Builders of assembly and machine-tending equipment handle round parts such as bearing rings and small gears. They need a three-jaw parallel pneumatic gripper that centres each part as it grips, from outside or inside, on a small robot or gantry. They buy it from a catalogue, bolt on their own fingers, and expect it to fit the plates and switches they already use. It works indoors, dry, away from coolant and swarf.

Given interfaces:
- **Plate:** three screws midway between the jaws on a 58 mm circle, M5 from the finger side or M6 from the plate side. Two 4 mm pins on a 60 mm circle, 20° and 220° anticlockwise from jaw 1, seen from the finger side.
- **Fingers:** two M5 screws 13 mm apart along the travel, with a 4 mm cross key between them.
- **Air:** M5 hose fittings, or feeds through the plate without hoses.
- **Switches:** slide-in type, 6.2 mm wide, for open and closed.

The maker is a medium-sized pneumatics firm with machining, grinding, sheet-metal, moulding and assembly shops. Its regular suppliers cover castings, forgings, sintered parts, extrusions, heat treatment, coatings, seals and magnets.

| Target | Value |
|---|---|
| Volume | 1,200 a year |
| Works cost | at most €140 |
| Travel | 4 mm per jaw |
| Grip, 6 bar, mid-stroke, 40 mm fingers | 177 N per jaw |
| Payload, friction 0.1, safety factor 2 | 2.7 kg |
| Stroke time at 6 bar | 0.03 s |
| Pull along the main axis on one jaw, at rest | 880 N |
| Jaws on a common radius, seated | within 0.05 mm |
| Supply | 2 to 8 bar |
| Diameter | at most 85 mm |
| Height, plate to finger face | at most 55 mm |
| Mass | at most 550 g |
| Temperature | 5 to 80 °C |
| Life before new seals | 5 million cycles |

The designer's answer:

## How much piston the grip needs

Three jaws at 177 N make 531 N. I assume 60% efficiency. Ramps at 45° with friction of 0.1 keep (1 − 0.1)/(1 + 0.1) = 82%, and the guides and seals take the rest. The thrust must then be 531/0.6 = 885 N, which at 0.6 MPa needs 1,475 mm².

The payload follows from the same grip: 3 × 177 × 0.1/2 = 26.6 N, or 2.7 kg.

Strength is judged at 8 bar. The closing thrust is then 1,182 N and each fingertip carries 177 × 8/6 = 236 N. The 880 N pull on one jaw is a separate case.

## One piston for three jaws

A radial cylinder behind each jaw would need at least 177/0.6 = 295 mm², a 19.4 mm bore, before any loss. That means three pistons and three sets of seals, and the jaws would still need linking to centre the part. One axial piston with a bell crank per jaw does link them. It adds three levers, three pins and two joints with play per jaw, which works against both the cost and the 0.05 mm.

I choose one axial piston and a one-piece wedge with three T-shaped hooks, each running in a sloping groove in its jaw. The hooks' inner ramps pull the jaws shut as the wedge sinks, and their outer ramps push them open as it rises. Air drives both ways, because inside gripping needs force on opening too.

The ramp angle is 45°, so 4 mm of piston gives 4 mm of jaw. A ramp at 20° to the axis would multiply the force but needs 4/tan 20° = 11 mm of piston travel. The chamber and the wedge room would each grow by 7 mm, and the height would go from 48 to 62 mm, over the limit.

With a 12 mm rod, a 45 mm bore gives π/4 × (45² − 12²) = 1,477 mm² on the closing side, or 886 N at 6 bar.

## Stacking it into 48 mm

From the mounting face upward:
- end cover to 9 mm
- chamber of 14 mm, for a 9.8 mm piston and 4.2 mm of travel
- partition of 8 mm
- guide zone of 14 mm
- jaws standing 3 mm proud

The partition carries the rod directly, with no bush. If one jaw meets the work alone, its hook pushes the wedge sideways. Taken at the middle of the contact, that force crosses the axis 27.6 mm above the mounting face when open and 25.9 mm when closed. The bearing spans 23 to 30.7 mm, so an evenly spread load stays inside it. A tipped jaw can lift the force past the upper end. At 8 bar the lands carry 1,182/(12 × 5.3) = 19 MPa on average. The short land below the seal takes about half the force when closed, near 40 MPa. A tipped jaw can load both lands more; how much must be worked out before release.

## A body drawn with its switch grooves

The section is a 77 mm circle with six flats 32 mm from the axis. The flats take the air ports and four switch grooves, and the three remaining tips let the jaw slots out.

Extrusion draws the flats and the lipped grooves at once, and 1,200 bodies use only about 54 m of finished length a year. Milling four T-grooves into every body from round bar would cost more. A die casting would form them too, but its tool is a heavy charge at this volume and pores could leak at the bore.

The metal is 6061-T6. The body is estimated at 266 g; in steel it would weigh 266 × 7.85/2.70 = 773 g, over the limit by itself. A 25 µm hard coat makes the bore and jaw slots wear surfaces, and the bores are honed on the coat. The cylinder's thinnest wall is 2.75 mm, beside the M6 threads, with a hoop stress of 0.8 × 23.25/2.75 = 7 MPa.

## Keeping a jaw in its slot

Each jaw has a T-foot 13.94 mm wide in a 14 mm slot. Inserted steel rails would add pieces and screws, so the foot runs on the coated aluminium.

Each shoulder bears on 1.47 mm of width over 25 mm of length. The 880 N pull gives 880/(2 × 1.47 × 25) = 12 MPa on average. Applied at the outer finger screw, 8 mm off the shoulder's middle, it peaks near 44 MPa at the outer end.

A fingertip load of 236 N acts 57 mm above the slot floor and tips the jaw with 13.5 N m. The hook also pulls the jaw down, which takes most of this. About 3 N m is left for the shoulders when closed. On inside gripping the hook lifts the jaw instead, with a thrust of 1,590 × 0.8 = 1,272 N on the piston. The shoulders' load in that case is still to be calculated.

## Hooks that must survive tipping

Jaws and wedge are 16MnCr5, case-hardened and ground, because they slide under load for millions of cycles. At 8 bar each hook carries 1,182/3/sin 45° = 557 N. It bears on two bands 0.75 mm wide and, when open, 6.4 mm long: 58 MPa on average. A jaw that carries the grip alone triples this, so the work must be free to centre.

Tipping moves the load toward the upper end of the ramps. The loaded roots therefore have 0.5 mm radii, and the groove's mouth is flared. Root stresses are estimated at 620 MPa in the jaw and 780 MPa in the hook at the largest play, still to be tested. A clamped part that loads one jaw alone would bring the hook to 3 × 780 = 2,340 MPa and could break it. So I ask the buyer: will parts be gripped while still clamped? If so, the gripper needs a yielding mount.

## Air that reaches both faces

The piston has a raised stop face on each side, 1 mm high above and 0.8 mm below, so air can spread over it at either end. It clears the bore, since the rod guides it.

Filling the swept volume of the larger side takes 1,590 mm² × 4.2 mm × 7 = 47 cm³ of free air, or 93 l/min over 0.03 s. Each port has a 2 mm drilling. The lower one enters a wider 46.5 mm bore, and the upper one lies just above the seal's highest place, so no seal rubs over a hole.

Both M5 ports sit on the flank without switch grooves. Feeds from the mounting face run into them and are plugged with M3 set screws.

## What is bought

O-rings are nitrile: 12% squeeze where they slide, 20 to 23% where they stand still. A split rubber-bonded magnet ring springs into the piston and works the customer's switches. Screws are standard. The gripper has no cable of its own. The check valve named below is bought too; it is packed loose, so the model does not show it.

## Putting it together and opening it again

1. The rod seal goes in, then the three jaws from outside, left 4.4 mm beyond their open place.
2. The wedge is pushed straight down. Its rod finds the bore, the hooks drop into the grooves and draw the jaws home.
3. The piston, with its rings and magnet, goes onto the rod from the rear. Its M5 screw at 3 N m gives about 3,000 N of preload, against 1,182 N of pull.
4. The end cover, port plugs and centre cover close it.

For new seals, the end cover's own three screws turn into blind threads and serve as handles to pull it out.

## Against the brief

- **Travel:** met at middle sizes, missed by up to 0.09 mm at worst. With 4 mm of piston travel, 0.06 mm of hook play would cost 0.06 × 1.41 = 0.08 mm at each reversal. The hooks also press the jaw down on closing and lift it on opening, and at 45° its 0.06 mm of height play costs another 0.06 mm, which would leave 3.86 mm driven. So the piston's lower stop face is cut back by 0.2 mm, and the four faces that set the piston's travel are held to ±0.02 mm each, ±0.08 mm together: that drives 4.06 mm at middle sizes, but only 4.2 − 0.08 − 0.08 × 1.41 − 0.095 = 3.91 mm at the largest plays. Another 0.1 mm off the stop face would give 4.01 mm there, but the room left under the wedge and between the closed jaws must be worked out first.
- **Grip:** to be tested. 177 N rests on the assumed efficiency.
- **Payload:** 2.7 kg at mid-stroke, if tests confirm the grip. Missed at the closed end, where an estimated 171 N holds 2.6 kg. A wider bore would cure this but load the hook roots more, so I ask the buyer: will 2.6 kg do there?
- **Stroke time:** to be tested. The piston's rim covers part of the upper drilling when closing begins.
- **880 N pull:** to be tested. The body wall beside the foot's outer corner is only about 1.5 mm thick.
- **Common radius:** missed at worst, and to be tested. Ramp errors of 2 × 0.005 × 1.41, key groove 0.01 and slot floor 0.015 add up to 0.04 mm. The rod's play in its bore can shift the wedge by up to 0.03 mm more, which makes 0.07 mm, and also tilt it. Each rod must be ground to fit its own bore, at extra cost, with its end left thin enough to enter the piston; whether the ramps must be tighter too has to be worked out, since shift and tilt may take only 0.01 mm together.
- **Supply:** full stroke at 2 bar and life of the hook roots at 8 bar are to be tested.
- **Diameter and height:** met, 77 and 48 mm against 85 and 55 mm.
- **Mass:** to be checked. The gripper is estimated at 470 g, so the check valve named below may weigh at most 550 − 470 = 80 g.
- **Temperature:** to be tested. Nitrile suits the range, and cooling to 5 °C takes only 0.003 mm from a least guide play of 0.025 mm, but the magnet's field at the switches must be checked at 80 °C.
- **Life:** to be tested.
- **Interfaces:** sizes met, though the plate feeds are threaded M3: M6 threads that pass M5 screws on a 58 mm circle, 4 mm pin holes on 60 mm at 20° and 220°, M5 finger threads 13 mm apart with a 4 mm key groove, M5 ports, and 6.5 mm grooves for the 6.2 mm switches. Whether the switches tell open from closed is to be tested.
- **Volume and cost:** not shown. The works cost at 1,200 a year, with the check valve and the fitted rod, must be added up against €140. The extruded body, one-piece wedge, missing bushes and rails, laser-cut cover and standard bought parts serve them.

The grip is lost if the air is vented, and the part can fall on someone. So I pack a double pilot-operated check valve with a manual vent with each gripper, to sit at its air inlets; it adds cost and may slow the stroke.

I accept two weak spots. The jaw slots have no wipers, so the gripper suits dry places only. The ramps need fine grinding, and a loaded root left sharp or stepped is scrap.

Neither the rod ground to its own bore nor the further cut of the stop face is in the model below yet. Release waits for both, for the buyer's answers, for the costing and the open sums, and for the open tests, among them how long the valve holds.

design.py (build123d, millimetres) builds the pieces and their assembly, and ends with product, the parts list, where each made piece names the folder of its shop programs. Its other words: bodies: what moves as one, the first standing still; joints: a tree, each at 0 in the pose drawn; stops: copies that meet at the end of a range; loops: pins that close a linkage; order: each copy with the way it comes from, and how far; show: about six seconds of the product at work; stands: false if it is held, hung or bolted down; mounted: what a wall, door or bench holds; along: threaded on before the wire is fixed; yearly: how many are made in a year; spec: the ratings, loads, sizes and flows of such a product; aside: pushed off its place meanwhile; drives: what moves each axis; tools: tool points with their payload; tolerances: datums, sizes and fits that matter, by piece.

FILE: design.py
"""Three-jaw centric pneumatic gripper: a double-acting piston drives three T-guided jaws through a hooked wedge."""

import math

from build123d import *


# Threads: major diameter, pitch, tap drill
M3, M4, M5, M6 = (3, 0.5, 2.5), (4, 0.7, 3.3), (5, 0.8, 4.2), (6, 1, 5.1)
DRILL_POINT = 140
LEAD_IN = 0.3
SEAL_LEAD_ANGLE = 20  # of every cone that an O-ring passes
SEAL_LEAD_SLOPE = math.tan(math.radians(SEAL_LEAD_ANGLE))
# All sizes are those of the finished pieces. Half of the hard coat grows outward, and fits are cut back by that much.
HARD_COAT_UM = 25
COAT_GROWTH = HARD_COAT_UM / 2000

# Layout
JAW_ANGLES = (90, 210, 330)
FLANK_ANGLES = tuple(a - 60 for a in JAW_ANGLES)
STROKE = 4
RAMP_ANGLE = 45  # jaw travel equals piston travel

# Body: an extruded section, a circle with six flats
BODY_H = 45
TIP_R = 38.5
FLAT_R = 32
FLAT_ANGLE = 45  # from a jaw to the flat beside it
# T-grooves for slide-in cylinder switches 6.2 wide, with 0.3 of play; a flat is named by its jaw and its side
SWITCH_FLATS = ((90, 1), (210, -1), (210, 1), (330, -1))
SWITCH_OFFSET = 3.7
SWITCH_W, SWITCH_DEPTH, SWITCH_MOUTH, SWITCH_LIP = 6.5, 4.5, 5, 0.6
SWITCH_FLOOR_R, SWITCH_LIP_R = 0.9, 0.4
# Mounting: ISO 4762 M5 from the jaw side, or M6 from the rear, tightened to 5 N m
MOUNT_R = 29
MOUNT_RECESS_W = 9
MOUNT_RECESS_DEPTH = 8  # an M5 x 45 stands 8 out of the mounting face
MOUNT_THREAD = 10
DOWEL_D, DOWEL_DEPTH, DOWEL_DRILL, DOWEL_DRILL_DEPTH = 4, 8, 3.8, 9  # H7 for ISO 2338 pins
DOWEL_R, DOWEL_ANGLES = 30, (110, 310)
# Jaw guides
SLOT_W = 10
SLOT_Z = 31  # floor of the guides
TEE_W, TEE_H = 14, 5
LIP_CHAMFER = 0.5  # clears the unground root of the jaw's shoulder
GUIDE_PLAY = 0.06
WEDGE_ROOM_D = 20
# Cylinder
BORE_D, BORE_TOP = 45, 23
# The end cover's bore is wider, so that the piston seal passes the lower orifice without touching it
END_BORE_D, END_BORE_TOP, END_LEAD_IN = 46.5, 11.2, 1.5
BORE_LEAD_IN = (END_BORE_D - BORE_D) / 2 / SEAL_LEAD_SLOPE
# The rod's bearing spans the line along which a single hook pushes; its seal lies low, behind the long land
ROD_BORE_D = 12
ROD_GROOVE_D, ROD_GROOVE_W, ROD_LAND = 14.6, 2, 1.2  # 12% squeeze
ROD_SEAL_Z = BORE_TOP + ROD_LAND + ROD_GROOVE_W / 2
# Air ports: M5 x 0.8 in the flank without grooves, each with a plugged M3 feed from the mounting face
PORTS = {"open": ((330, 1), 10), "close": ((90, -1), 21.8)}  # flat and height
PORT_OFFSET, PORT_THREAD, PORT_DRILL_DEPTH = 12, 4.5, 6
ORIFICE_D, ORIFICE_DEPTH = 2, 14.5
FEED_INSET, FEED_THREAD = 7.5, 4.5
PLUG_L, PLUG_SUNK = 3, 0.3

# Centre cover
COVER_D, RECESS_D = 37.2, 37.8
COVER_T = 1.5
NOTCH_W, NOTCH_R = 10.4, 9.5  # the closed jaws stop 0.5 short of the notches' ends
COVER_SCREW_R = 13
COVER_HOLE_D, COVER_SINK_D = 3.6, 5.7
COVER_THREAD, COVER_DRILL_DEPTH, COVER_MOUTH_D = 6, 7.5, 3.8
COVER_Z = BODY_H - COVER_T
COVER_HEAD_D, COVER_HEAD_H = 5.5, 1.65  # ISO 7046 M3
COVER_HEAD_RIM = COVER_HEAD_H - (COVER_HEAD_D - M3[0]) / 2
COVER_SCREW_L = 6
CROSS_SPAN, CROSS_W, CROSS_DEPTH, CROSS_CORE = 3.2, 0.8, 1.8, 1.8
CROSS_TURNS = (288, 28, 130)
DIMPLE_D, DIMPLE_DEPTH, DIMPLE_R = 0.5, 0.2, 1.6

# End cover: a sealed spigot with three ears, sunk in the mounting face
END_SEAT_Z, END_SUNK, END_TOP = 4, 0.2, 9
END_FLANGE_D, EAR_W, EAR_FILLET, END_GAP = 47.6, 11, 4.5, 0.2
END_SCREW_R, END_SCREW_L, END_THREAD, END_DRILL_DEPTH = 28.5, 10, 8, 10
END_HOLE_D, END_SINK_D, END_HEAD_D = 4.5, 9.2, 8.96  # for ISO 10642 M4
SPIGOT_D = END_BORE_D - 0.1
END_GROOVE_D, END_GROOVE_W, END_LAND = 44.1, 2, 1  # 20% squeeze
PULL_R, PULL_THREAD, PULL_DRILL_DEPTH = 15, 5, 6.5  # blind M4: the cover is drawn out by its own three screws
HEAD_ROOM_D, HEAD_ROOM_DEPTH = 12, 2.5
EAR_T, END_H = END_SEAT_Z - END_SUNK, END_TOP - END_SUNK
END_GROOVE_Z = END_H - END_LAND - END_GROOVE_W

# Piston
PISTON_D = BORE_D - 0.3  # clear of the bore: the rod guides it
PISTON_H = BORE_TOP - END_TOP - STROKE
PISTON_Z = BORE_TOP - PISTON_H
STOP_D, STOP_H = 20, 1
STOP_CUT = 0.2  # off the lower stop face, to make up for the hooks' play; the piston's heights count from the uncut face
PISTON_TRAVEL = STROKE + STOP_CUT
SEAL_GROOVE_D, SEAL_GROOVE_Z, SEAL_GROOVE_W = 41.5, 5.1, 2.6  # 12% squeeze
MAGNET_OD, MAGNET_ID, MAGNET_T, MAGNET_SPLIT = 44, 39, 2, 0.5
MAGNET_GROOVE_Z, MAGNET_GROOVE_W = 1.9, 2.2
ROD_SEAT_DEPTH = 3
GLAND_D, GLAND_DEPTH = 8.6, 1.15
PISTON_HOLE_D, PISTON_CBORE_D, PISTON_CBORE_DEPTH = 5.5, 9.5, 3
PISTON_SCREW_L, PISTON_HEAD_D = 10, 8.5  # ISO 4762 M5

# O-rings: bore, cord
PISTON_SEAL, ROD_SEAL, END_SEAL, JOINT_SEAL = (41, 2), (12, 1.5), (43.5, 1.5), (5.5, 1.5)

# Wedge: its origin is on the axis under the head; ramps are measured square to their slope from there
# The roots beside the inner ramps carry the grip and are rounded; the other roots of hooks and grooves keep only the cutter's corner, and are drawn sharp
WEDGE_Z, WEDGE_H = SLOT_Z + STROKE + 0.5, 7
WEDGE_D = 26.5  # the hooks end in narrow tips, which drop into the mouths of the jaws' grooves
HOOK_LEAD_L, HOOK_LEAD_W = 1, 0.3
PICK_D, PICK_DEPTH = 4, 4  # for an inside gripper at assembly
HUB_RAMP, HOOK_INNER, HOOK_OUTER = 6, 8.8, 11.8
HUB_FLAT_R, HOOK_W, WEB_W, HOOK_CHAMFER = 8, 5.6, 3, 0.4
HOOK_ROOT_R = 0.5  # under the hooks and behind the jaws' lips, ground smooth with the ramps
ROD_D = ROD_BORE_D - 0.03
ROD_L = WEDGE_Z - BORE_TOP + ROD_SEAT_DEPTH
ROD_LEAD_IN, RELIEF_D, RELIEF_W = 1.2, 11.4, 1
ROD_THREAD, ROD_DRILL_DEPTH = 7.5, 10
LEAN = math.radians(RAMP_ANGLE)
HOOK_TIP = WEDGE_D / 2 * math.sin(LEAN)  # along the slope

# Jaw: its origin is on the sole, under the key groove
JAW_R = 25.2  # open
JAW_W, BLOCK_L, JAW_PROUD, PAD_CHAMFER = 9.5, 22, 3, 0.2
FINGER_PITCH, FINGER_MOUTH_D = 13, 5.9
FINGER_THREAD, FINGER_DRILL_DEPTH = 8, 10
KEY_W, KEY_DEPTH = 4, 2.5  # for a DIN 6885 key, 4 wide
NOSE_L, NOSE_CHAMFER, NOSE_GAP = 7, 2.3, 0.4
FOOT_W, FOOT_H = TEE_W - GUIDE_PLAY, TEE_H - GUIDE_PLAY
FOOT_LEAD_L, FOOT_LEAD_W, ROOT_FILLET = 4, 1.7, 0.5
HOOK_PLAY, HUB_GAP, GROOVE_FLARE = 0.06, 0.3, 0.4
HOOK_SIDE_GAP = HOOK_ROOT_R + 0.05  # the edges of hook and lips stay off each other's root radii
LIP_FLARE = 1.1  # leads the web in, and keeps the hook's load off the free ends of the groove's walls
JAW_WAIT = 4.4  # beyond its open place, where a jaw takes the descending hook; 0.3 more or less will do
JAW_Z = SLOT_Z + GUIDE_PLAY / 2
JAW_H = BODY_H + JAW_PROUD - SLOT_Z
NOSE_H = COVER_Z - NOSE_GAP - SLOT_Z
NOSE_X = -BLOCK_L / 2 - NOSE_L
GROOVE_W, GROOVE_NECK_W = HOOK_W + 2 * HOOK_SIDE_GAP, WEB_W + 2 * HOOK_SIDE_GAP
JAW_RAMP, GROOVE_INNER, GROOVE_OUTER = HUB_RAMP + HUB_GAP, HOOK_INNER - HOOK_PLAY / 2, HOOK_OUTER + HOOK_PLAY / 2
WEDGE_IN_JAW = (-JAW_R, 0, WEDGE_Z - JAW_Z)
GROOVE_MOUTH = (JAW_R + NOSE_X + NOSE_CHAMFER) * math.sin(LEAN) - (JAW_Z + NOSE_H - WEDGE_Z) * math.cos(LEAN)  # along the slope

# Ratings
BAR_RATED, BAR_MAX, STROKE_TIME = 6, 8, 0.03
AIR_BORE = 1.5  # the clear bore that this stroke time needs
RATED_THRUST, PEAK_THRUST = (round(math.pi / 4 * (BORE_D**2 - ROD_BORE_D**2) * bar / 10) for bar in (BAR_RATED, BAR_MAX))  # closing
JAW_FORCE, FINGER_L = 177, 40  # newtons at each jaw, at rated pressure and mid-stroke, on greased guides and with fingers of that length
JAW_AXIAL_LOAD = 880  # newtons on one jaw, at rest
PAYLOAD_KG = 2.7  # held by a friction of 0.1, with a safety factor of 2

UP = (Align.CENTER, Align.CENTER, Align.MIN)
DOWN = (Align.CENTER, Align.CENTER, Align.MAX)


def polar(radius, angle, across=0):
    """The point at that radius and angle, moved sideways (anticlockwise) by across."""
    c, s = math.cos(math.radians(angle)), math.sin(math.radians(angle))
    return (radius * c - across * s, radius * s + across * c)


def both_sides(half):
    """A section that is symmetric about its y axis, from the points of its right half."""
    return half + [(-x, y) for x, y in reversed(half)]


def about_x(half):
    """An outline that is symmetric about its x axis, from the points of its upper half."""
    return half + [(x, -y) for x, y in reversed(half)]


def flat_angle(flat):
    jaw, side = flat
    return jaw + side * FLAT_ANGLE


def on_flat(flat, depth, offset):
    """The point that lies depth under a flat, and offset along it toward its jaw."""
    return polar(FLAT_R - depth, flat_angle(flat), -flat[1] * offset)


def body_section():
    """The extruded section with its four switch grooves."""
    with BuildSketch() as groove:
        Rectangle(SWITCH_DEPTH - SWITCH_LIP, SWITCH_W, align=(Align.MIN, Align.CENTER))
        fillet(groove.vertices().group_by(Axis.X)[0], SWITCH_FLOOR_R)
        fillet(groove.vertices().group_by(Axis.X)[-1], SWITCH_LIP_R)
        with Locations((SWITCH_DEPTH, 0)):
            Rectangle(SWITCH_DEPTH, SWITCH_MOUTH)
    with BuildSketch() as section:
        Circle(TIP_R)
        with Locations(*(Location(polar(FLAT_R, angle), angle) for angle in (flat_angle((a, side)) for a in JAW_ANGLES for side in (1, -1)))):
            Rectangle(TIP_R, 2 * TIP_R, align=(Align.MIN, Align.CENTER), mode=Mode.SUBTRACT)
        with Locations(*(Location(on_flat(f, SWITCH_DEPTH, SWITCH_OFFSET), flat_angle(f)) for f in SWITCH_FLATS)):
            add(groove.sketch, mode=Mode.SUBTRACT)
    return section.sketch


def eared_outline(gap=0):
    """The end cover's outline; with a gap, that of its pocket."""
    with BuildSketch() as outline:
        Circle(END_FLANGE_D / 2 + gap)
        with PolarLocations(END_SCREW_R / 2, 3, JAW_ANGLES[0]):
            SlotCenterToCenter(END_SCREW_R, EAR_W + 2 * gap)
        roots = [v for v in outline.vertices() if abs(math.hypot(v.X, v.Y) - END_FLANGE_D / 2 - gap) < 0.01 and abs(v.Y) > 0.01]
        fillet(roots, EAR_FILLET - gap)
    return outline.sketch


def point_length(d):
    return d / 2 / math.tan(math.radians(DRILL_POINT / 2))


def hole(d, depth, drill_d=0, drill_depth=0, mouth_d=0):
    """A hole down from z = 0: d to depth, its pointed drilling below if it is tapped or reamed, and a 90 degree mouth."""
    mouth = [(mouth_d / 2, 0), (d / 2, (d - mouth_d) / 2)] if mouth_d else [(d / 2, 0)]
    drilling = [(drill_d / 2, -depth), (drill_d / 2, -drill_depth)] if drill_d else []
    with BuildPart(mode=Mode.PRIVATE) as cut:
        with BuildSketch(Plane.XZ):
            Polygon((0, 0), *mouth, (d / 2, -depth), *drilling, (0, -(drill_depth or depth) - point_length(drill_d or d)), align=None)
        revolve(axis=Axis.Z)
    return cut.part


def tapped(thread, depth, drill_depth, mouth_d=0):
    return hole(thread[0], depth, thread[2], drill_depth, mouth_d)


def ramp_plane(origin=(0, 0, 0), angle=0):
    """A plane across a hook: x runs across the jaw, y square to the ramps, z along the slope."""
    return Plane(origin, x_dir=(*polar(0, angle, 1), 0), z_dir=(*polar(math.sin(LEAN), angle), -math.cos(LEAN)))


def ramp_face(height, origin=(0, 0, 0), angle=0):
    """The plane of a ramp at that height: x runs down the slope, y across the jaw."""
    across = ramp_plane(origin, angle)
    return Plane(origin, x_dir=across.z_dir, z_dir=across.y_dir).offset(height)


def ramp_points(inner, outer, origin=(0, 0, 0), angle=0):
    """A point on the outer ramp of a hook or groove, and one on each of its inner ramps."""
    spots = [(0, outer), *both_sides([((GROOVE_NECK_W + HOOK_W) / 4, inner)])]
    return [list(ramp_plane(origin, angle).from_local_coords((x, y, HOOK_TIP / 2))) for x, y in spots]


def from_rear(x, y, z=0):
    return Location((x, y, z), (180, 0, 0))


def port_plane(flat, z):
    return Plane((*on_flat(flat, 0, PORT_OFFSET), z), z_dir=(*polar(1, flat_angle(flat)), 0))


def make_body():
    section, pocket = body_section(), eared_outline(END_GAP)
    with BuildPart() as body:
        extrude(section, amount=BODY_H)
        # stepped cylinder with a lead-in for each ring, rod bore with its seal groove, wedge room and cover recess
        extrude(pocket, amount=END_SEAT_Z, mode=Mode.SUBTRACT)
        with BuildSketch(Plane.XZ):
            Polygon((0, END_SEAT_Z), (END_BORE_D / 2 + END_LEAD_IN * SEAL_LEAD_SLOPE, END_SEAT_Z), (END_BORE_D / 2, END_SEAT_Z + END_LEAD_IN),
                    (END_BORE_D / 2, END_BORE_TOP), (BORE_D / 2, END_BORE_TOP + BORE_LEAD_IN), (BORE_D / 2, BORE_TOP),
                    (ROD_BORE_D / 2, BORE_TOP), (ROD_BORE_D / 2, SLOT_Z - LEAD_IN), (ROD_BORE_D / 2 + LEAD_IN, SLOT_Z),
                    (WEDGE_ROOM_D / 2, SLOT_Z), (WEDGE_ROOM_D / 2, COVER_Z), (RECESS_D / 2, COVER_Z), (RECESS_D / 2, BODY_H), (0, BODY_H), align=None)
        revolve(axis=Axis.Z, mode=Mode.SUBTRACT)
        with Locations((0, 0, ROD_SEAL_Z)):
            Cylinder(ROD_GROOVE_D / 2, ROD_GROOVE_W, mode=Mode.SUBTRACT)
        # three T-slots
        for angle in JAW_ANGLES:
            with BuildSketch(Plane((0, 0, SLOT_Z), x_dir=(*polar(0, angle, 1), 0), z_dir=(*polar(1, angle), 0))):
                Polygon(*both_sides([(TEE_W / 2, 0), (TEE_W / 2, TEE_H), (SLOT_W / 2 + LIP_CHAMFER, TEE_H), (SLOT_W / 2, TEE_H + LIP_CHAMFER), (SLOT_W / 2, BODY_H - SLOT_Z)]), align=None)
            extrude(amount=TIP_R + 1, mode=Mode.SUBTRACT)
        # mounting holes, with their recesses open to the flanks
        with BuildSketch(Plane.XY.offset(BODY_H)):
            with PolarLocations(MOUNT_R + MOUNT_RECESS_W / 2, 3, FLANK_ANGLES[0]):
                SlotCenterToCenter(MOUNT_RECESS_W, MOUNT_RECESS_W)
        extrude(amount=-MOUNT_RECESS_DEPTH, mode=Mode.SUBTRACT)
        with Locations(*(from_rear(*polar(MOUNT_R, a)) for a in FLANK_ANGLES)):
            add(tapped(M6, MOUNT_THREAD, BODY_H), mode=Mode.SUBTRACT)
        with Locations(*(from_rear(*polar(DOWEL_R, a)) for a in DOWEL_ANGLES)):
            add(hole(DOWEL_D, DOWEL_DEPTH, DOWEL_DRILL, DOWEL_DRILL_DEPTH, DOWEL_D + 2 * LEAD_IN), mode=Mode.SUBTRACT)
        # threads for both covers
        with Locations(*((*polar(COVER_SCREW_R, a), COVER_Z) for a in FLANK_ANGLES)):
            add(tapped(M3, COVER_THREAD, COVER_DRILL_DEPTH, COVER_MOUTH_D), mode=Mode.SUBTRACT)
        with Locations(*(from_rear(*polar(END_SCREW_R, a), END_SEAT_Z) for a in JAW_ANGLES)):
            add(tapped(M4, END_THREAD, END_DRILL_DEPTH), mode=Mode.SUBTRACT)
        # air ports, their orifices into the bore, and the feeds from the rear
        for flat, z in PORTS.values():
            with Locations(port_plane(flat, z)):
                add(tapped(M5, PORT_THREAD, PORT_DRILL_DEPTH), mode=Mode.SUBTRACT)
                Cylinder(ORIFICE_D / 2, ORIFICE_DEPTH, align=DOWN, mode=Mode.SUBTRACT)
            with Locations(from_rear(*on_flat(flat, FEED_INSET, PORT_OFFSET))):
                add(tapped(M3, FEED_THREAD, z + ORIFICE_D / 2), mode=Mode.SUBTRACT)
    return body.part


def foot_outline():
    """The jaw's foot in plan, tapered at its inner end to find the T-slot."""
    return about_x([(BLOCK_L / 2, FOOT_W / 2), (NOSE_X + FOOT_LEAD_L, FOOT_W / 2), (NOSE_X, FOOT_W / 2 - FOOT_LEAD_W)])


def hook_room(width):
    """The section of a jaw's groove behind its lips, rounded where they join its walls."""
    with BuildSketch(mode=Mode.PRIVATE) as room:
        with Locations((0, GROOVE_INNER)):
            Rectangle(width, GROOVE_OUTER - GROOVE_INNER, align=(Align.CENTER, Align.MIN))
        fillet(room.vertices().group_by(Axis.Y)[0], HOOK_ROOT_R)
    return room.sketch


def make_jaw():
    with BuildPart() as jaw:
        # neck: the finger block, and the nose that runs under the centre cover
        with BuildSketch(Plane.XZ) as side:
            Polygon((NOSE_X, 0), (BLOCK_L / 2, 0), (BLOCK_L / 2, JAW_H), (-BLOCK_L / 2, JAW_H), (-BLOCK_L / 2, NOSE_H),
                    (NOSE_X + NOSE_CHAMFER, NOSE_H), (NOSE_X, NOSE_H - NOSE_CHAMFER), align=None)
            fillet(side.vertices().sort_by_distance((-BLOCK_L / 2, NOSE_H))[0], ROOT_FILLET)
        extrude(amount=JAW_W / 2, both=True)
        with BuildSketch():
            Polygon(*foot_outline(), align=None)
        extrude(amount=FOOT_H)
        fillet([e for e in jaw.edges().filter_by(Axis.X) if abs(e.center().Z - FOOT_H) < 0.01 and abs(e.center().Y) < SLOT_W / 2], ROOT_FILLET)
        # finger face: key groove and two threads
        with Locations((0, 0, JAW_H)):
            Box(KEY_W, FOOT_W, KEY_DEPTH, align=DOWN, mode=Mode.SUBTRACT)
        chamfer(jaw.edges().group_by(Axis.Z)[-1], PAD_CHAMFER)
        with Locations((-FINGER_PITCH / 2, 0, JAW_H), (FINGER_PITCH / 2, 0, JAW_H)):
            add(tapped(M5, FINGER_THREAD, FINGER_DRILL_DEPTH, FINGER_MOUTH_D), mode=Mode.SUBTRACT)
        # sloping face, and the T-groove for the wedge's hook
        with BuildSketch(ramp_plane(WEDGE_IN_JAW)):
            Rectangle(2 * FOOT_W, JAW_RAMP, align=(Align.CENTER, Align.MIN))
            Rectangle(GROOVE_NECK_W, GROOVE_OUTER, align=(Align.CENTER, Align.MIN))
            add(hook_room(GROOVE_W))
        extrude(amount=BLOCK_L, both=True, mode=Mode.SUBTRACT)
        # the groove's mouth flares, for the hook and for its web
        for along, width in ((GROOVE_MOUTH + GROOVE_FLARE, GROOVE_W), (GROOVE_MOUTH - GROOVE_FLARE, GROOVE_W + 4 * GROOVE_FLARE)):
            with BuildSketch(ramp_plane(WEDGE_IN_JAW).offset(along)):
                add(hook_room(width))
        loft(ruled=True, mode=Mode.SUBTRACT)
        with BuildSketch(ramp_face(JAW_RAMP, WEDGE_IN_JAW)):
            Polygon(*about_x([(GROOVE_MOUTH + LIP_FLARE, GROOVE_NECK_W / 2), (GROOVE_MOUTH, GROOVE_NECK_W / 2 + LIP_FLARE)]), align=None)
        extrude(amount=GROOVE_OUTER - JAW_RAMP, mode=Mode.SUBTRACT)
    return jaw.part


def hub_corner(angle):
    """The corner of the hub's three-sided foot that lies beyond the flat at that angle."""
    apex_r = 2 * HUB_RAMP / math.cos(LEAN)
    half = (apex_r - HUB_FLAT_R) * math.tan(math.radians(30))
    return [polar(HUB_FLAT_R, angle, -half), polar(apex_r, angle, -half), polar(apex_r, angle, half), polar(HUB_FLAT_R, angle, half)]


def make_wedge():
    rod_end_r = ROD_D / 2 - ROD_LEAD_IN * SEAL_LEAD_SLOPE
    with BuildPart() as wedge:
        # turned blank: head, grinding relief and rod
        with BuildSketch(Plane.XZ):
            Polygon((0, -ROD_L), (rod_end_r, -ROD_L), (ROD_D / 2, ROD_LEAD_IN - ROD_L), (ROD_D / 2, -RELIEF_W), (RELIEF_D / 2, -RELIEF_W),
                    (RELIEF_D / 2, 0), (WEDGE_D / 2, 0), (WEDGE_D / 2, WEDGE_H), (0, WEDGE_H), align=None)
        revolve(axis=Axis.Z)
        # three ramps, each of which leaves a T-shaped hook standing on its web
        for angle in JAW_ANGLES:
            with BuildSketch(ramp_plane(angle=angle)) as waste:
                with Locations((0, HUB_RAMP)):
                    Rectangle(2 * WEDGE_D, WEDGE_D, align=(Align.CENTER, Align.MIN))
                Polygon(*both_sides([(WEB_W / 2, 0), (WEB_W / 2, HOOK_INNER), (HOOK_W / 2, HOOK_INNER), (HOOK_W / 2, HOOK_OUTER - HOOK_CHAMFER),
                                     (HOOK_W / 2 - HOOK_CHAMFER, HOOK_OUTER)]), align=None, mode=Mode.SUBTRACT)
                fillet(waste.vertices().sort_by_distance((0, HOOK_INNER))[:2], HOOK_ROOT_R)
            extrude(amount=WEDGE_D, both=True, mode=Mode.SUBTRACT)
            # the hook's tip tapers to find its groove
            with BuildSketch(ramp_face(HUB_RAMP, angle=angle)):
                Polygon((HOOK_TIP - HOOK_LEAD_L, HOOK_W / 2), (HOOK_TIP, HOOK_W / 2 - HOOK_LEAD_W), (HOOK_TIP, HOOK_W / 2), align=None)
                mirror(about=Plane.XZ)
            extrude(amount=HOOK_OUTER - HUB_RAMP, mode=Mode.SUBTRACT)
        # the hub's corners are cut back to clear the wall of the wedge room
        with BuildSketch():
            for angle in FLANK_ANGLES:
                Polygon(*hub_corner(angle), align=None)
        extrude(amount=WEDGE_H, mode=Mode.SUBTRACT)
        with Locations(from_rear(0, 0, -ROD_L)):
            add(tapped(M5, ROD_THREAD, ROD_DRILL_DEPTH), mode=Mode.SUBTRACT)
        with Locations((0, 0, WEDGE_H)):
            add(hole(PICK_D, PICK_DEPTH), mode=Mode.SUBTRACT)
    return wedge.part


def make_piston():
    r, rim_top, seat_z = PISTON_D / 2, PISTON_H - STOP_H, PISTON_H - ROD_SEAT_DEPTH
    with BuildPart() as piston:
        with BuildSketch(Plane.XZ):
            Polygon((PISTON_CBORE_D / 2, STOP_CUT), (STOP_D / 2, STOP_CUT), (STOP_D / 2, STOP_H), (r - LEAD_IN, STOP_H), (r, STOP_H + LEAD_IN),
                    (r, rim_top - LEAD_IN), (r - LEAD_IN, rim_top), (STOP_D / 2, rim_top), (STOP_D / 2, PISTON_H),
                    (ROD_BORE_D / 2 + LEAD_IN, PISTON_H), (ROD_BORE_D / 2, PISTON_H - LEAD_IN), (ROD_BORE_D / 2, seat_z),
                    (GLAND_D / 2, seat_z), (GLAND_D / 2, seat_z - GLAND_DEPTH), (PISTON_HOLE_D / 2, seat_z - GLAND_DEPTH),
                    (PISTON_HOLE_D / 2, PISTON_CBORE_DEPTH), (PISTON_CBORE_D / 2, PISTON_CBORE_DEPTH), align=None)
            # grooves for the seal and the magnet
            for d, z, width in ((SEAL_GROOVE_D, SEAL_GROOVE_Z, SEAL_GROOVE_W), (MAGNET_ID, MAGNET_GROOVE_Z, MAGNET_GROOVE_W)):
                with Locations((d / 2, z)):
                    Rectangle(r, width, align=Align.MIN, mode=Mode.SUBTRACT)
        revolve(axis=Axis.Z)
    return piston.part


def make_end_cover():
    outline = eared_outline()
    with BuildPart() as cover:
        extrude(outline, amount=EAR_T)
        # spigot with its seal groove, and room for the piston screw's head
        with BuildSketch(Plane.XZ):
            with Locations((0, EAR_T)):
                Rectangle(SPIGOT_D / 2, END_H - EAR_T, align=Align.MIN)
            with Locations((END_GROOVE_D / 2, END_GROOVE_Z)):
                Rectangle(SPIGOT_D, END_GROOVE_W, align=Align.MIN, mode=Mode.SUBTRACT)
        revolve(axis=Axis.Z)
        chamfer(cover.edges().group_by(Axis.Z)[-1], LEAD_IN)
        with Locations((0, 0, END_H)):
            Hole(HEAD_ROOM_D / 2, HEAD_ROOM_DEPTH)
        with Locations(*(from_rear(*polar(END_SCREW_R, a)) for a in JAW_ANGLES)):
            CounterSinkHole(END_HOLE_D / 2, END_SINK_D / 2, counter_sink_angle=90)
        with Locations(*(from_rear(*polar(PULL_R, a)) for a in JAW_ANGLES)):
            add(tapped(M4, PULL_THREAD, PULL_DRILL_DEPTH), mode=Mode.SUBTRACT)
    return cover.part


def make_centre_cover():
    with BuildPart() as cover:
        with BuildSketch():
            Circle(COVER_D / 2)
            with PolarLocations(NOTCH_R, 3, JAW_ANGLES[0]):
                Rectangle(COVER_D, NOTCH_W, align=(Align.MIN, Align.CENTER), mode=Mode.SUBTRACT)
        extrude(amount=COVER_T)
        with Locations(*((*polar(COVER_SCREW_R, a), COVER_T) for a in FLANK_ANGLES)):
            CounterSinkHole(COVER_HOLE_D / 2, COVER_SINK_D / 2, counter_sink_angle=90)
    return cover.part


def make_cover_screw():
    """ISO 7046 M3, countersunk, with a cross recess and a dimple beside it; the origin is the middle of the head's top."""
    r, head_r = M3[0] / 2, COVER_HEAD_D / 2
    with BuildPart() as screw:
        with BuildSketch(Plane.XZ):
            Polygon((0, 0), (head_r, 0), (head_r, -COVER_HEAD_RIM), (r, -COVER_HEAD_H), (r, LEAD_IN - COVER_SCREW_L),
                    (r - LEAD_IN, -COVER_SCREW_L), (0, -COVER_SCREW_L), align=None)
        revolve(axis=Axis.Z)
        for plane in (Plane.XZ, Plane.YZ):
            with BuildSketch(plane):
                Polygon((-CROSS_SPAN / 2, 0), (-CROSS_W * 0.6, -CROSS_DEPTH), (CROSS_W * 0.6, -CROSS_DEPTH), (CROSS_SPAN / 2, 0), align=None)
            extrude(amount=CROSS_W / 2, both=True, mode=Mode.SUBTRACT)
        with BuildSketch():
            Rectangle(CROSS_CORE, CROSS_CORE, rotation=45)
        extrude(amount=-CROSS_DEPTH, taper=20, mode=Mode.SUBTRACT)
        with Locations(polar(DIMPLE_R, 45)):
            Cone(0, DIMPLE_D / 2, DIMPLE_DEPTH, align=DOWN, mode=Mode.SUBTRACT)
    return screw.part


def hex_socket(across_flats, top, depth):
    with BuildPart(mode=Mode.PRIVATE) as socket:
        with BuildSketch(Plane.XY.offset(top)):
            RegularPolygon(across_flats / 2, 6, major_radius=False)
        extrude(amount=-depth)
    return socket.part


def make_piston_screw():
    """ISO 4762 M5."""
    with BuildPart() as screw:
        Cylinder(PISTON_HEAD_D / 2, M5[0], align=UP)
        Cylinder(M5[0] / 2, PISTON_SCREW_L, align=DOWN)
        chamfer(screw.edges().group_by(Axis.Z)[0] + screw.edges().group_by(Axis.Z)[-1], 0.5)
        add(hex_socket(4, M5[0], 2.75), mode=Mode.SUBTRACT)
    return screw.part


def make_end_cover_screw():
    """ISO 10642 M4."""
    with BuildPart() as screw:
        Cone(M4[0] / 2, END_HEAD_D / 2, (END_HEAD_D - M4[0]) / 2, align=DOWN)
        Cylinder(M4[0] / 2, END_SCREW_L, align=DOWN)
        chamfer(screw.edges().group_by(Axis.Z)[0], 0.4)
        add(hex_socket(2.5, 0, 1.8), mode=Mode.SUBTRACT)
    return screw.part


def make_port_plug():
    """ISO 4026 M3."""
    with BuildPart() as plug:
        Cylinder(M3[0] / 2, PLUG_L, align=DOWN)
        chamfer(plug.edges().group_by(Axis.Z)[0], 0.35)
        add(hex_socket(1.5, 0, 1.2), mode=Mode.SUBTRACT)
    return plug.part


def make_o_ring(bore, cord):
    with BuildPart() as ring:
        Torus((bore + cord) / 2, cord / 2)
    return ring.part


def make_magnet():
    """A split ring of rubber-bonded neodymium, magnetised along its axis and sprung into its groove: about 5 mT at the switches."""
    with BuildPart() as magnet:
        with BuildSketch():
            Circle(MAGNET_OD / 2)
            Circle(MAGNET_ID / 2, mode=Mode.SUBTRACT)
            Rectangle(MAGNET_OD, MAGNET_SPLIT, align=(Align.MIN, Align.CENTER), mode=Mode.SUBTRACT)
        extrude(amount=MAGNET_T)
    return magnet.part


if __name__ == "__main__":
    jaw, cover_screw, end_screw, plug = make_jaw(), make_cover_screw(), make_end_cover_screw(), make_port_plug()
    end_screw_z = END_SUNK + (END_SINK_D - END_HEAD_D) / 2
    cover_screw_z = BODY_H + COVER_HEAD_RIM - (COVER_SINK_D - COVER_HEAD_D) / 2
    assembly = Compound(children=[
        Location() * make_body(),  # Body-1
        *[Location((*polar(JAW_R, a), JAW_Z), a) * jaw for a in JAW_ANGLES],  # Jaw
        Location((0, 0, WEDGE_Z)) * make_wedge(),  # Wedge-1
        Location((0, 0, PISTON_Z)) * make_piston(),  # Piston-1
        Location((0, 0, PISTON_Z + SEAL_GROOVE_Z + SEAL_GROOVE_W / 2)) * make_o_ring(*PISTON_SEAL),  # Piston seal-1
        Location((0, 0, PISTON_Z + MAGNET_GROOVE_Z + (MAGNET_GROOVE_W - MAGNET_T) / 2)) * make_magnet(),  # Magnet-1
        Location((0, 0, BORE_TOP - ROD_SEAT_DEPTH - GLAND_DEPTH / 2)) * make_o_ring(*JOINT_SEAL),  # Joint seal-1
        from_rear(0, 0, PISTON_Z + PISTON_CBORE_DEPTH) * make_piston_screw(),  # Piston screw, thread lock-1
        Location((0, 0, ROD_SEAL_Z)) * make_o_ring(*ROD_SEAL),  # Rod seal-1
        Location((0, 0, END_SUNK)) * make_end_cover(),  # End cover-1
        Location((0, 0, END_SUNK + END_GROOVE_Z + END_GROOVE_W / 2)) * make_o_ring(*END_SEAL),  # End cover seal-1
        *[from_rear(*polar(END_SCREW_R, a), end_screw_z) * end_screw for a in JAW_ANGLES],  # End cover screw, thread lock
        *[from_rear(*on_flat(flat, FEED_INSET, PORT_OFFSET), PLUG_SUNK) * plug for flat, _ in PORTS.values()],  # Port plug, thread sealant
        Location((0, 0, COVER_Z)) * make_centre_cover(),  # Centre cover-1
        *[Location((*polar(COVER_SCREW_R, a), cover_screw_z), turn) * cover_screw for a, turn in zip(FLANK_ANGLES, CROSS_TURNS)],  # Cover screw, thread lock
    ])

JAWS = [(f"jaw {k}", f"Jaw-{k}", a) for k, a in enumerate(JAW_ANGLES, 1)]
PISTON_SCREW = "Piston screw, thread lock-1"
HOOK_MID_R = ((HOOK_INNER + HOOK_OUTER) / 2 - WEDGE_H / 2 * math.sin(LEAN)) / math.cos(LEAN)

product = {
    "name": "Three-jaw parallel pneumatic gripper",
    "yearly": 1200,
    "pieces": {
        "Body": {"folder": "body", "material": "aluminium 6061-T6", "finish": "#c6a65e anodised aluminium"},
        "Jaw": {"folder": "jaw", "material": "case-hardening steel 16MnCr5", "finish": "blackened steel"},
        "Wedge": {"folder": "wedge", "material": "case-hardening steel 16MnCr5", "finish": "steel"},
        "Piston": {"folder": "piston", "material": "aluminium 6061-T6", "finish": "anodised aluminium"},
        "End cover": {"folder": "end_cover", "material": "aluminium 6061-T6", "finish": "anodised aluminium"},
        "Centre cover": {"folder": "centre_cover", "material": "stainless steel 304", "finish": "stainless steel"},
        "Cover screw, thread lock": {"bought": "ISO7046 M3x6 countersunk cross-recess screw, A2", "material": "stainless steel 304", "finish": "stainless steel",
                                     "threads": [{"male": True, "d": M3[0], "pitch": M3[1], "from": [0, 0, -COVER_HEAD_H], "to": [0, 0, -COVER_SCREW_L]}]},
        "End cover screw, thread lock": {"bought": f"ISO10642 M4x{END_SCREW_L}"},
        "Piston screw, thread lock": {"bought": f"ISO4762 M5x{PISTON_SCREW_L}"},
        "Port plug, thread sealant": {"bought": f"ISO4026 M3x{PLUG_L}"},
        "Piston seal": {"bought": "ORING {}x{}".format(*PISTON_SEAL), "material": "rubber NBR"},
        "Rod seal": {"bought": "ORING {}x{}".format(*ROD_SEAL), "material": "rubber NBR"},
        "End cover seal": {"bought": "ORING {}x{}".format(*END_SEAL), "material": "rubber NBR"},
        "Joint seal": {"bought": "ORING {}x{}".format(*JOINT_SEAL), "material": "rubber NBR"},
        "Magnet": {"bought": f"split ring magnet, rubber-bonded NdFeB, Br 0.55 T, {MAGNET_OD} x {MAGNET_ID} x {MAGNET_T}", "material": "rubber NBR", "finish": "dark grey plastic", "grams": 3.5},
    },
    "bodies": {
        "housing": ["Body-1"],
        "piston": ["Piston-1", "Wedge-1", "Piston seal-1", "Magnet-1", "Joint seal-1", PISTON_SCREW],
        **{name: [copy] for name, copy, _ in JAWS},
    },
    "joints": [
        {"name": "grip", "type": "slide", "on": "housing", "moves": "piston", "at": [0, 0, ROD_SEAL_Z], "axis": [0, 0, -1], "range": [0, PISTON_TRAVEL]},
        *({"name": name, "type": "slide", "on": "housing", "moves": name, "at": [*polar(JAW_R, a), SLOT_Z + TEE_H / 2], "axis": [*polar(-1, a), 0],
           "range": [0, PISTON_TRAVEL * math.tan(LEAN)]} for name, _, a in JAWS),
    ],
    "loops": [{"between": [name, "piston"], "type": "slot", "at": [*polar(HOOK_MID_R, a), WEDGE_Z + WEDGE_H / 2], "axis": [*polar(0, a, 1), 0],
               "along": [*polar(math.sin(LEAN), a), -math.cos(LEAN)]} for name, _, a in JAWS],
    "stops": [{"joint": "grip", "at": 0, "between": ["Piston-1", "Body-1"]}, {"joint": "grip", "at": PISTON_TRAVEL, "between": ["Piston-1", "End cover-1"]}],
    # Supply: air at 2 to 8 bar from a 5/2 valve outside; the lower port opens the jaws, the upper one closes them.
    # There is no cable or board inside: the piston's magnet works the user's 24 V switches in the four grooves.
    "drives": [{"joint": "grip", "by": ["Body-1", "Piston-1"], "rated": RATED_THRUST, "peak": PEAK_THRUST, "speed": round(PISTON_TRAVEL / STROKE_TIME), "brake": False}],
    # the work is held on the axis, between the tips of the user's fingers
    "tools": [{"on": "Body-1", "at": [0, 0, BODY_H + JAW_PROUD + FINGER_L], "payload_kg": PAYLOAD_KG}],
    # the O-rings and the magnet are folded, stretched or sprung into their grooves
    "order": [
        {"put": ["Body-1"]},
        {"put": ["Rod seal-1"], "from": [0, 0, -1], "travel": 30},
        *({"put": [copy], "from": [*polar(1, a), 0], "travel": 35} for _, copy, a in JAWS),
        # the greased jaws wait further out; the wedge is pushed straight down, its rod finds the bore, its tips drop into the grooves, and its inner ramps draw the jaws home
        {"put": ["Wedge-1"], "from": [0, 0, 1], "travel": 28, "aside": {copy: [*polar(JAW_WAIT, a), 0] for _, copy, a in JAWS}},
        {"group": "piston", "steps": [
            {"put": ["Piston-1"]},
            {"put": ["Magnet-1"], "from": [0, 0, -1], "travel": 8},
            {"put": ["Piston seal-1"], "from": [0, 0, 1], "travel": 8},
            {"put": ["Joint seal-1"], "from": [0, 0, 1], "travel": 8}]},
        {"put": ["@piston"], "from": [0, 0, -1], "travel": 25},
        {"put": [PISTON_SCREW], "from": [0, 0, -1], "travel": 30},  # 3 N m
        {"group": "end cover", "steps": [{"put": ["End cover-1"]}, {"put": ["End cover seal-1"], "from": [0, 0, 1], "travel": 6}]},
        {"put": ["@end cover"], "from": [0, 0, -1], "travel": 12},
        {"put": [f"End cover screw, thread lock-{k}" for k in (1, 2, 3)], "from": [0, 0, -1], "travel": 15},  # 1.6 N m
        {"put": [f"Port plug, thread sealant-{k}" for k in (1, 2)], "from": [0, 0, -1], "travel": 8},
        {"put": ["Centre cover-1"], "from": [0, 0, 1], "travel": 10},
        {"put": [f"Cover screw, thread lock-{k}" for k in (1, 2, 3)], "from": [0, 0, 1], "travel": 12},
    ],
    "show": [{"move": {"grip": PISTON_TRAVEL}, "seconds": 1.2}, {"move": {"grip": PISTON_TRAVEL}, "seconds": 0.8}, {"move": {"grip": 0}, "seconds": 1.2},
             {"move": {"grip": PISTON_TRAVEL}, "seconds": 0.7}, {"move": {"grip": 0}, "seconds": 0.7}, {"move": {"grip": PISTON_TRAVEL}, "seconds": 0.7}, {"move": {"grip": 0}, "seconds": 0.7}],
    # all hold on the finished piece, after coat and honing
    "tolerances": {
        "Body": {"general": "ISO 2768-mK", "datums": [[*polar(TIP_R - 2, JAW_ANGLES[0]), 0], [ROD_BORE_D / 2, 0, SLOT_Z - 2], [*polar(DOWEL_R + DOWEL_D / 2, DOWEL_ANGLES[0]), DOWEL_DEPTH / 2]],
                 "features": [{"at": [ROD_BORE_D / 2, 0, SLOT_Z - 2], "size": "H7", "ra": 0.4},
                              {"at": [-BORE_D / 2, 0, BORE_TOP - STROKE], "size": "H7", "position": 0.02, "ra": 0.4},
                              {"at": [-END_BORE_D / 2, 0, END_TOP - END_LAND], "size": "H8", "position": 0.05, "ra": 0.8},
                              {"at": [ROD_GROOVE_D / 2, 0, ROD_SEAL_Z], "size": "JS9", "position": 0.04, "ra": 0.8},
                              *({"at": [*polar(DOWEL_R, a), DOWEL_DEPTH / 2], "d": DOWEL_D, "size": "H7", "position": 0.03} for a in DOWEL_ANGLES),
                              # these two faces, the end cover's top and the piston's lower stop face hold the piston's travel to 0.08 either way
                              {"at": [0, -STOP_D * 0.4, BORE_TOP], "place": 0.02},
                              {"at": [*polar(END_SCREW_R + EAR_W / 3, JAW_ANGLES[0]), END_SEAT_Z], "place": 0.02},
                              # the T-slots' common floor, their walls and their lips: the jaws run with 0.025 to 0.095 of play
                              {"at": [0, JAW_R, SLOT_Z], "place": 0.015, "ra": 0.8},
                              *({"at": [*polar(JAW_R, a, across), SLOT_Z + up], "place": 0.015, "ra": 0.8} for a in JAW_ANGLES
                                for across, up in both_sides([(TEE_W / 2, TEE_H / 2), (TEE_W / 2 - 1, TEE_H)]))]},
        "Jaw": {"general": "ISO 2768-fH", "datums": [[BLOCK_L / 4, 0, 0], [BLOCK_L / 4, FOOT_W / 2, FOOT_H / 2], [KEY_W / 2, 0, JAW_H - KEY_DEPTH / 2]],
                "features": [*({"at": [BLOCK_L / 4, y, z], "place": 0.005, "ra": 0.4} for y, z in [*both_sides([(FOOT_W / 2 - 1, FOOT_H)]), (-FOOT_W / 2, FOOT_H / 2)]),
                             {"at": [-KEY_W / 2, 0, JAW_H - KEY_DEPTH / 2], "place": 0.01, "ra": 0.8},
                             # the groove's ramps, from the sole and the key groove: the hooks run with 0.04 to 0.08 of play
                             *({"at": point, "place": 0.005, "ra": 0.4} for point in ramp_points(GROOVE_INNER, GROOVE_OUTER, WEDGE_IN_JAW))]},
        "Wedge": {"general": "ISO 2768-fH", "datums": [[ROD_D * 0.4, 0, -ROD_L], [ROD_D / 2, 0, -ROD_L / 2]],
                  "features": [{"at": [ROD_D / 2, 0, -ROD_L / 2], "size": "h6", "ra": 0.2},
                               *({"at": point, "place": 0.005, "ra": 0.4} for a in JAW_ANGLES for point in ramp_points(HOOK_INNER, HOOK_OUTER, angle=a))]},
        "Piston": {"general": "ISO 2768-fH", "datums": [[STOP_D * 0.4, 0, PISTON_H], [ROD_BORE_D / 2, 0, PISTON_H - ROD_SEAT_DEPTH / 2]],
                   "features": [{"at": [ROD_BORE_D / 2, 0, PISTON_H - ROD_SEAT_DEPTH / 2], "size": "H7"},
                                {"at": [STOP_D * 0.4, 0, STOP_CUT], "place": 0.02},
                                {"at": [PISTON_D / 2, 0, SEAL_GROOVE_Z - 0.5], "size": "h9", "position": 0.02},
                                {"at": [SEAL_GROOVE_D / 2, 0, SEAL_GROOVE_Z + SEAL_GROOVE_W / 2], "size": "js9", "position": 0.02, "ra": 0.8}]},
        "End cover": {"general": "ISO 2768-fH", "datums": [[*polar(END_SCREW_R + EAR_W / 3, JAW_ANGLES[0]), EAR_T], [SPIGOT_D / 2, 0, EAR_T + 1]],
                      "features": [{"at": [SPIGOT_D / 2, 0, EAR_T + 1], "size": "h9"},
                                   {"at": [END_GROOVE_D / 2, 0, END_GROOVE_Z + END_GROOVE_W / 2], "size": "h9", "position": 0.04, "ra": 0.8},
                                   {"at": [STOP_D * 0.4, 0, END_H], "place": 0.02}]},
    },
    "mounted": ["Body-1"],
    "stands": False,
    "spec": {
        "grams": 470,
        "size": [None, None, BODY_H + JAW_PROUD],
        "celsius": [5, 80],
        "mates": [["Body-1", f"PCD {2 * MOUNT_R}"], ["Body-1", "M6"], ["Body-1", "M5"], ["Jaw-1", "M5"]],
        "work": [{"drive": "grip", "by": "fluid", "out": name, "travel": STROKE, "newtons": JAW_FORCE, "rated": RATED_THRUST} for name, _, _ in JAWS],
        "loads": [{"in": "Body-1", "bar": BAR_MAX},
                  {"on": "Jaw-1", "newtons": JAW_AXIAL_LOAD, "way": [0, 0, 1], "at": [*polar(JAW_R + FINGER_PITCH / 2, JAW_ANGLES[0]), JAW_Z + JAW_H]},
                  {"on": "Jaw-2", "newtons": JAW_FORCE * BAR_MAX / BAR_RATED, "way": [*polar(1, JAW_ANGLES[1]), 0], "at": [*polar(JAW_R, JAW_ANGLES[1]), JAW_Z + JAW_H + FINGER_L]}],
        # from each port to its side of the piston
        "flows": [{"of": "air", "bar": BAR_MAX, "in": [*on_flat(flat, 1, PORT_OFFSET), z], "out": [*polar(STOP_D * 0.8, FLANK_ANGLES[1]), inside_z], "bore": AIR_BORE}
                  for (flat, z), inside_z in zip(PORTS.values(), (END_TOP + STOP_H / 2, BORE_TOP - STOP_H / 2))],
    },
}
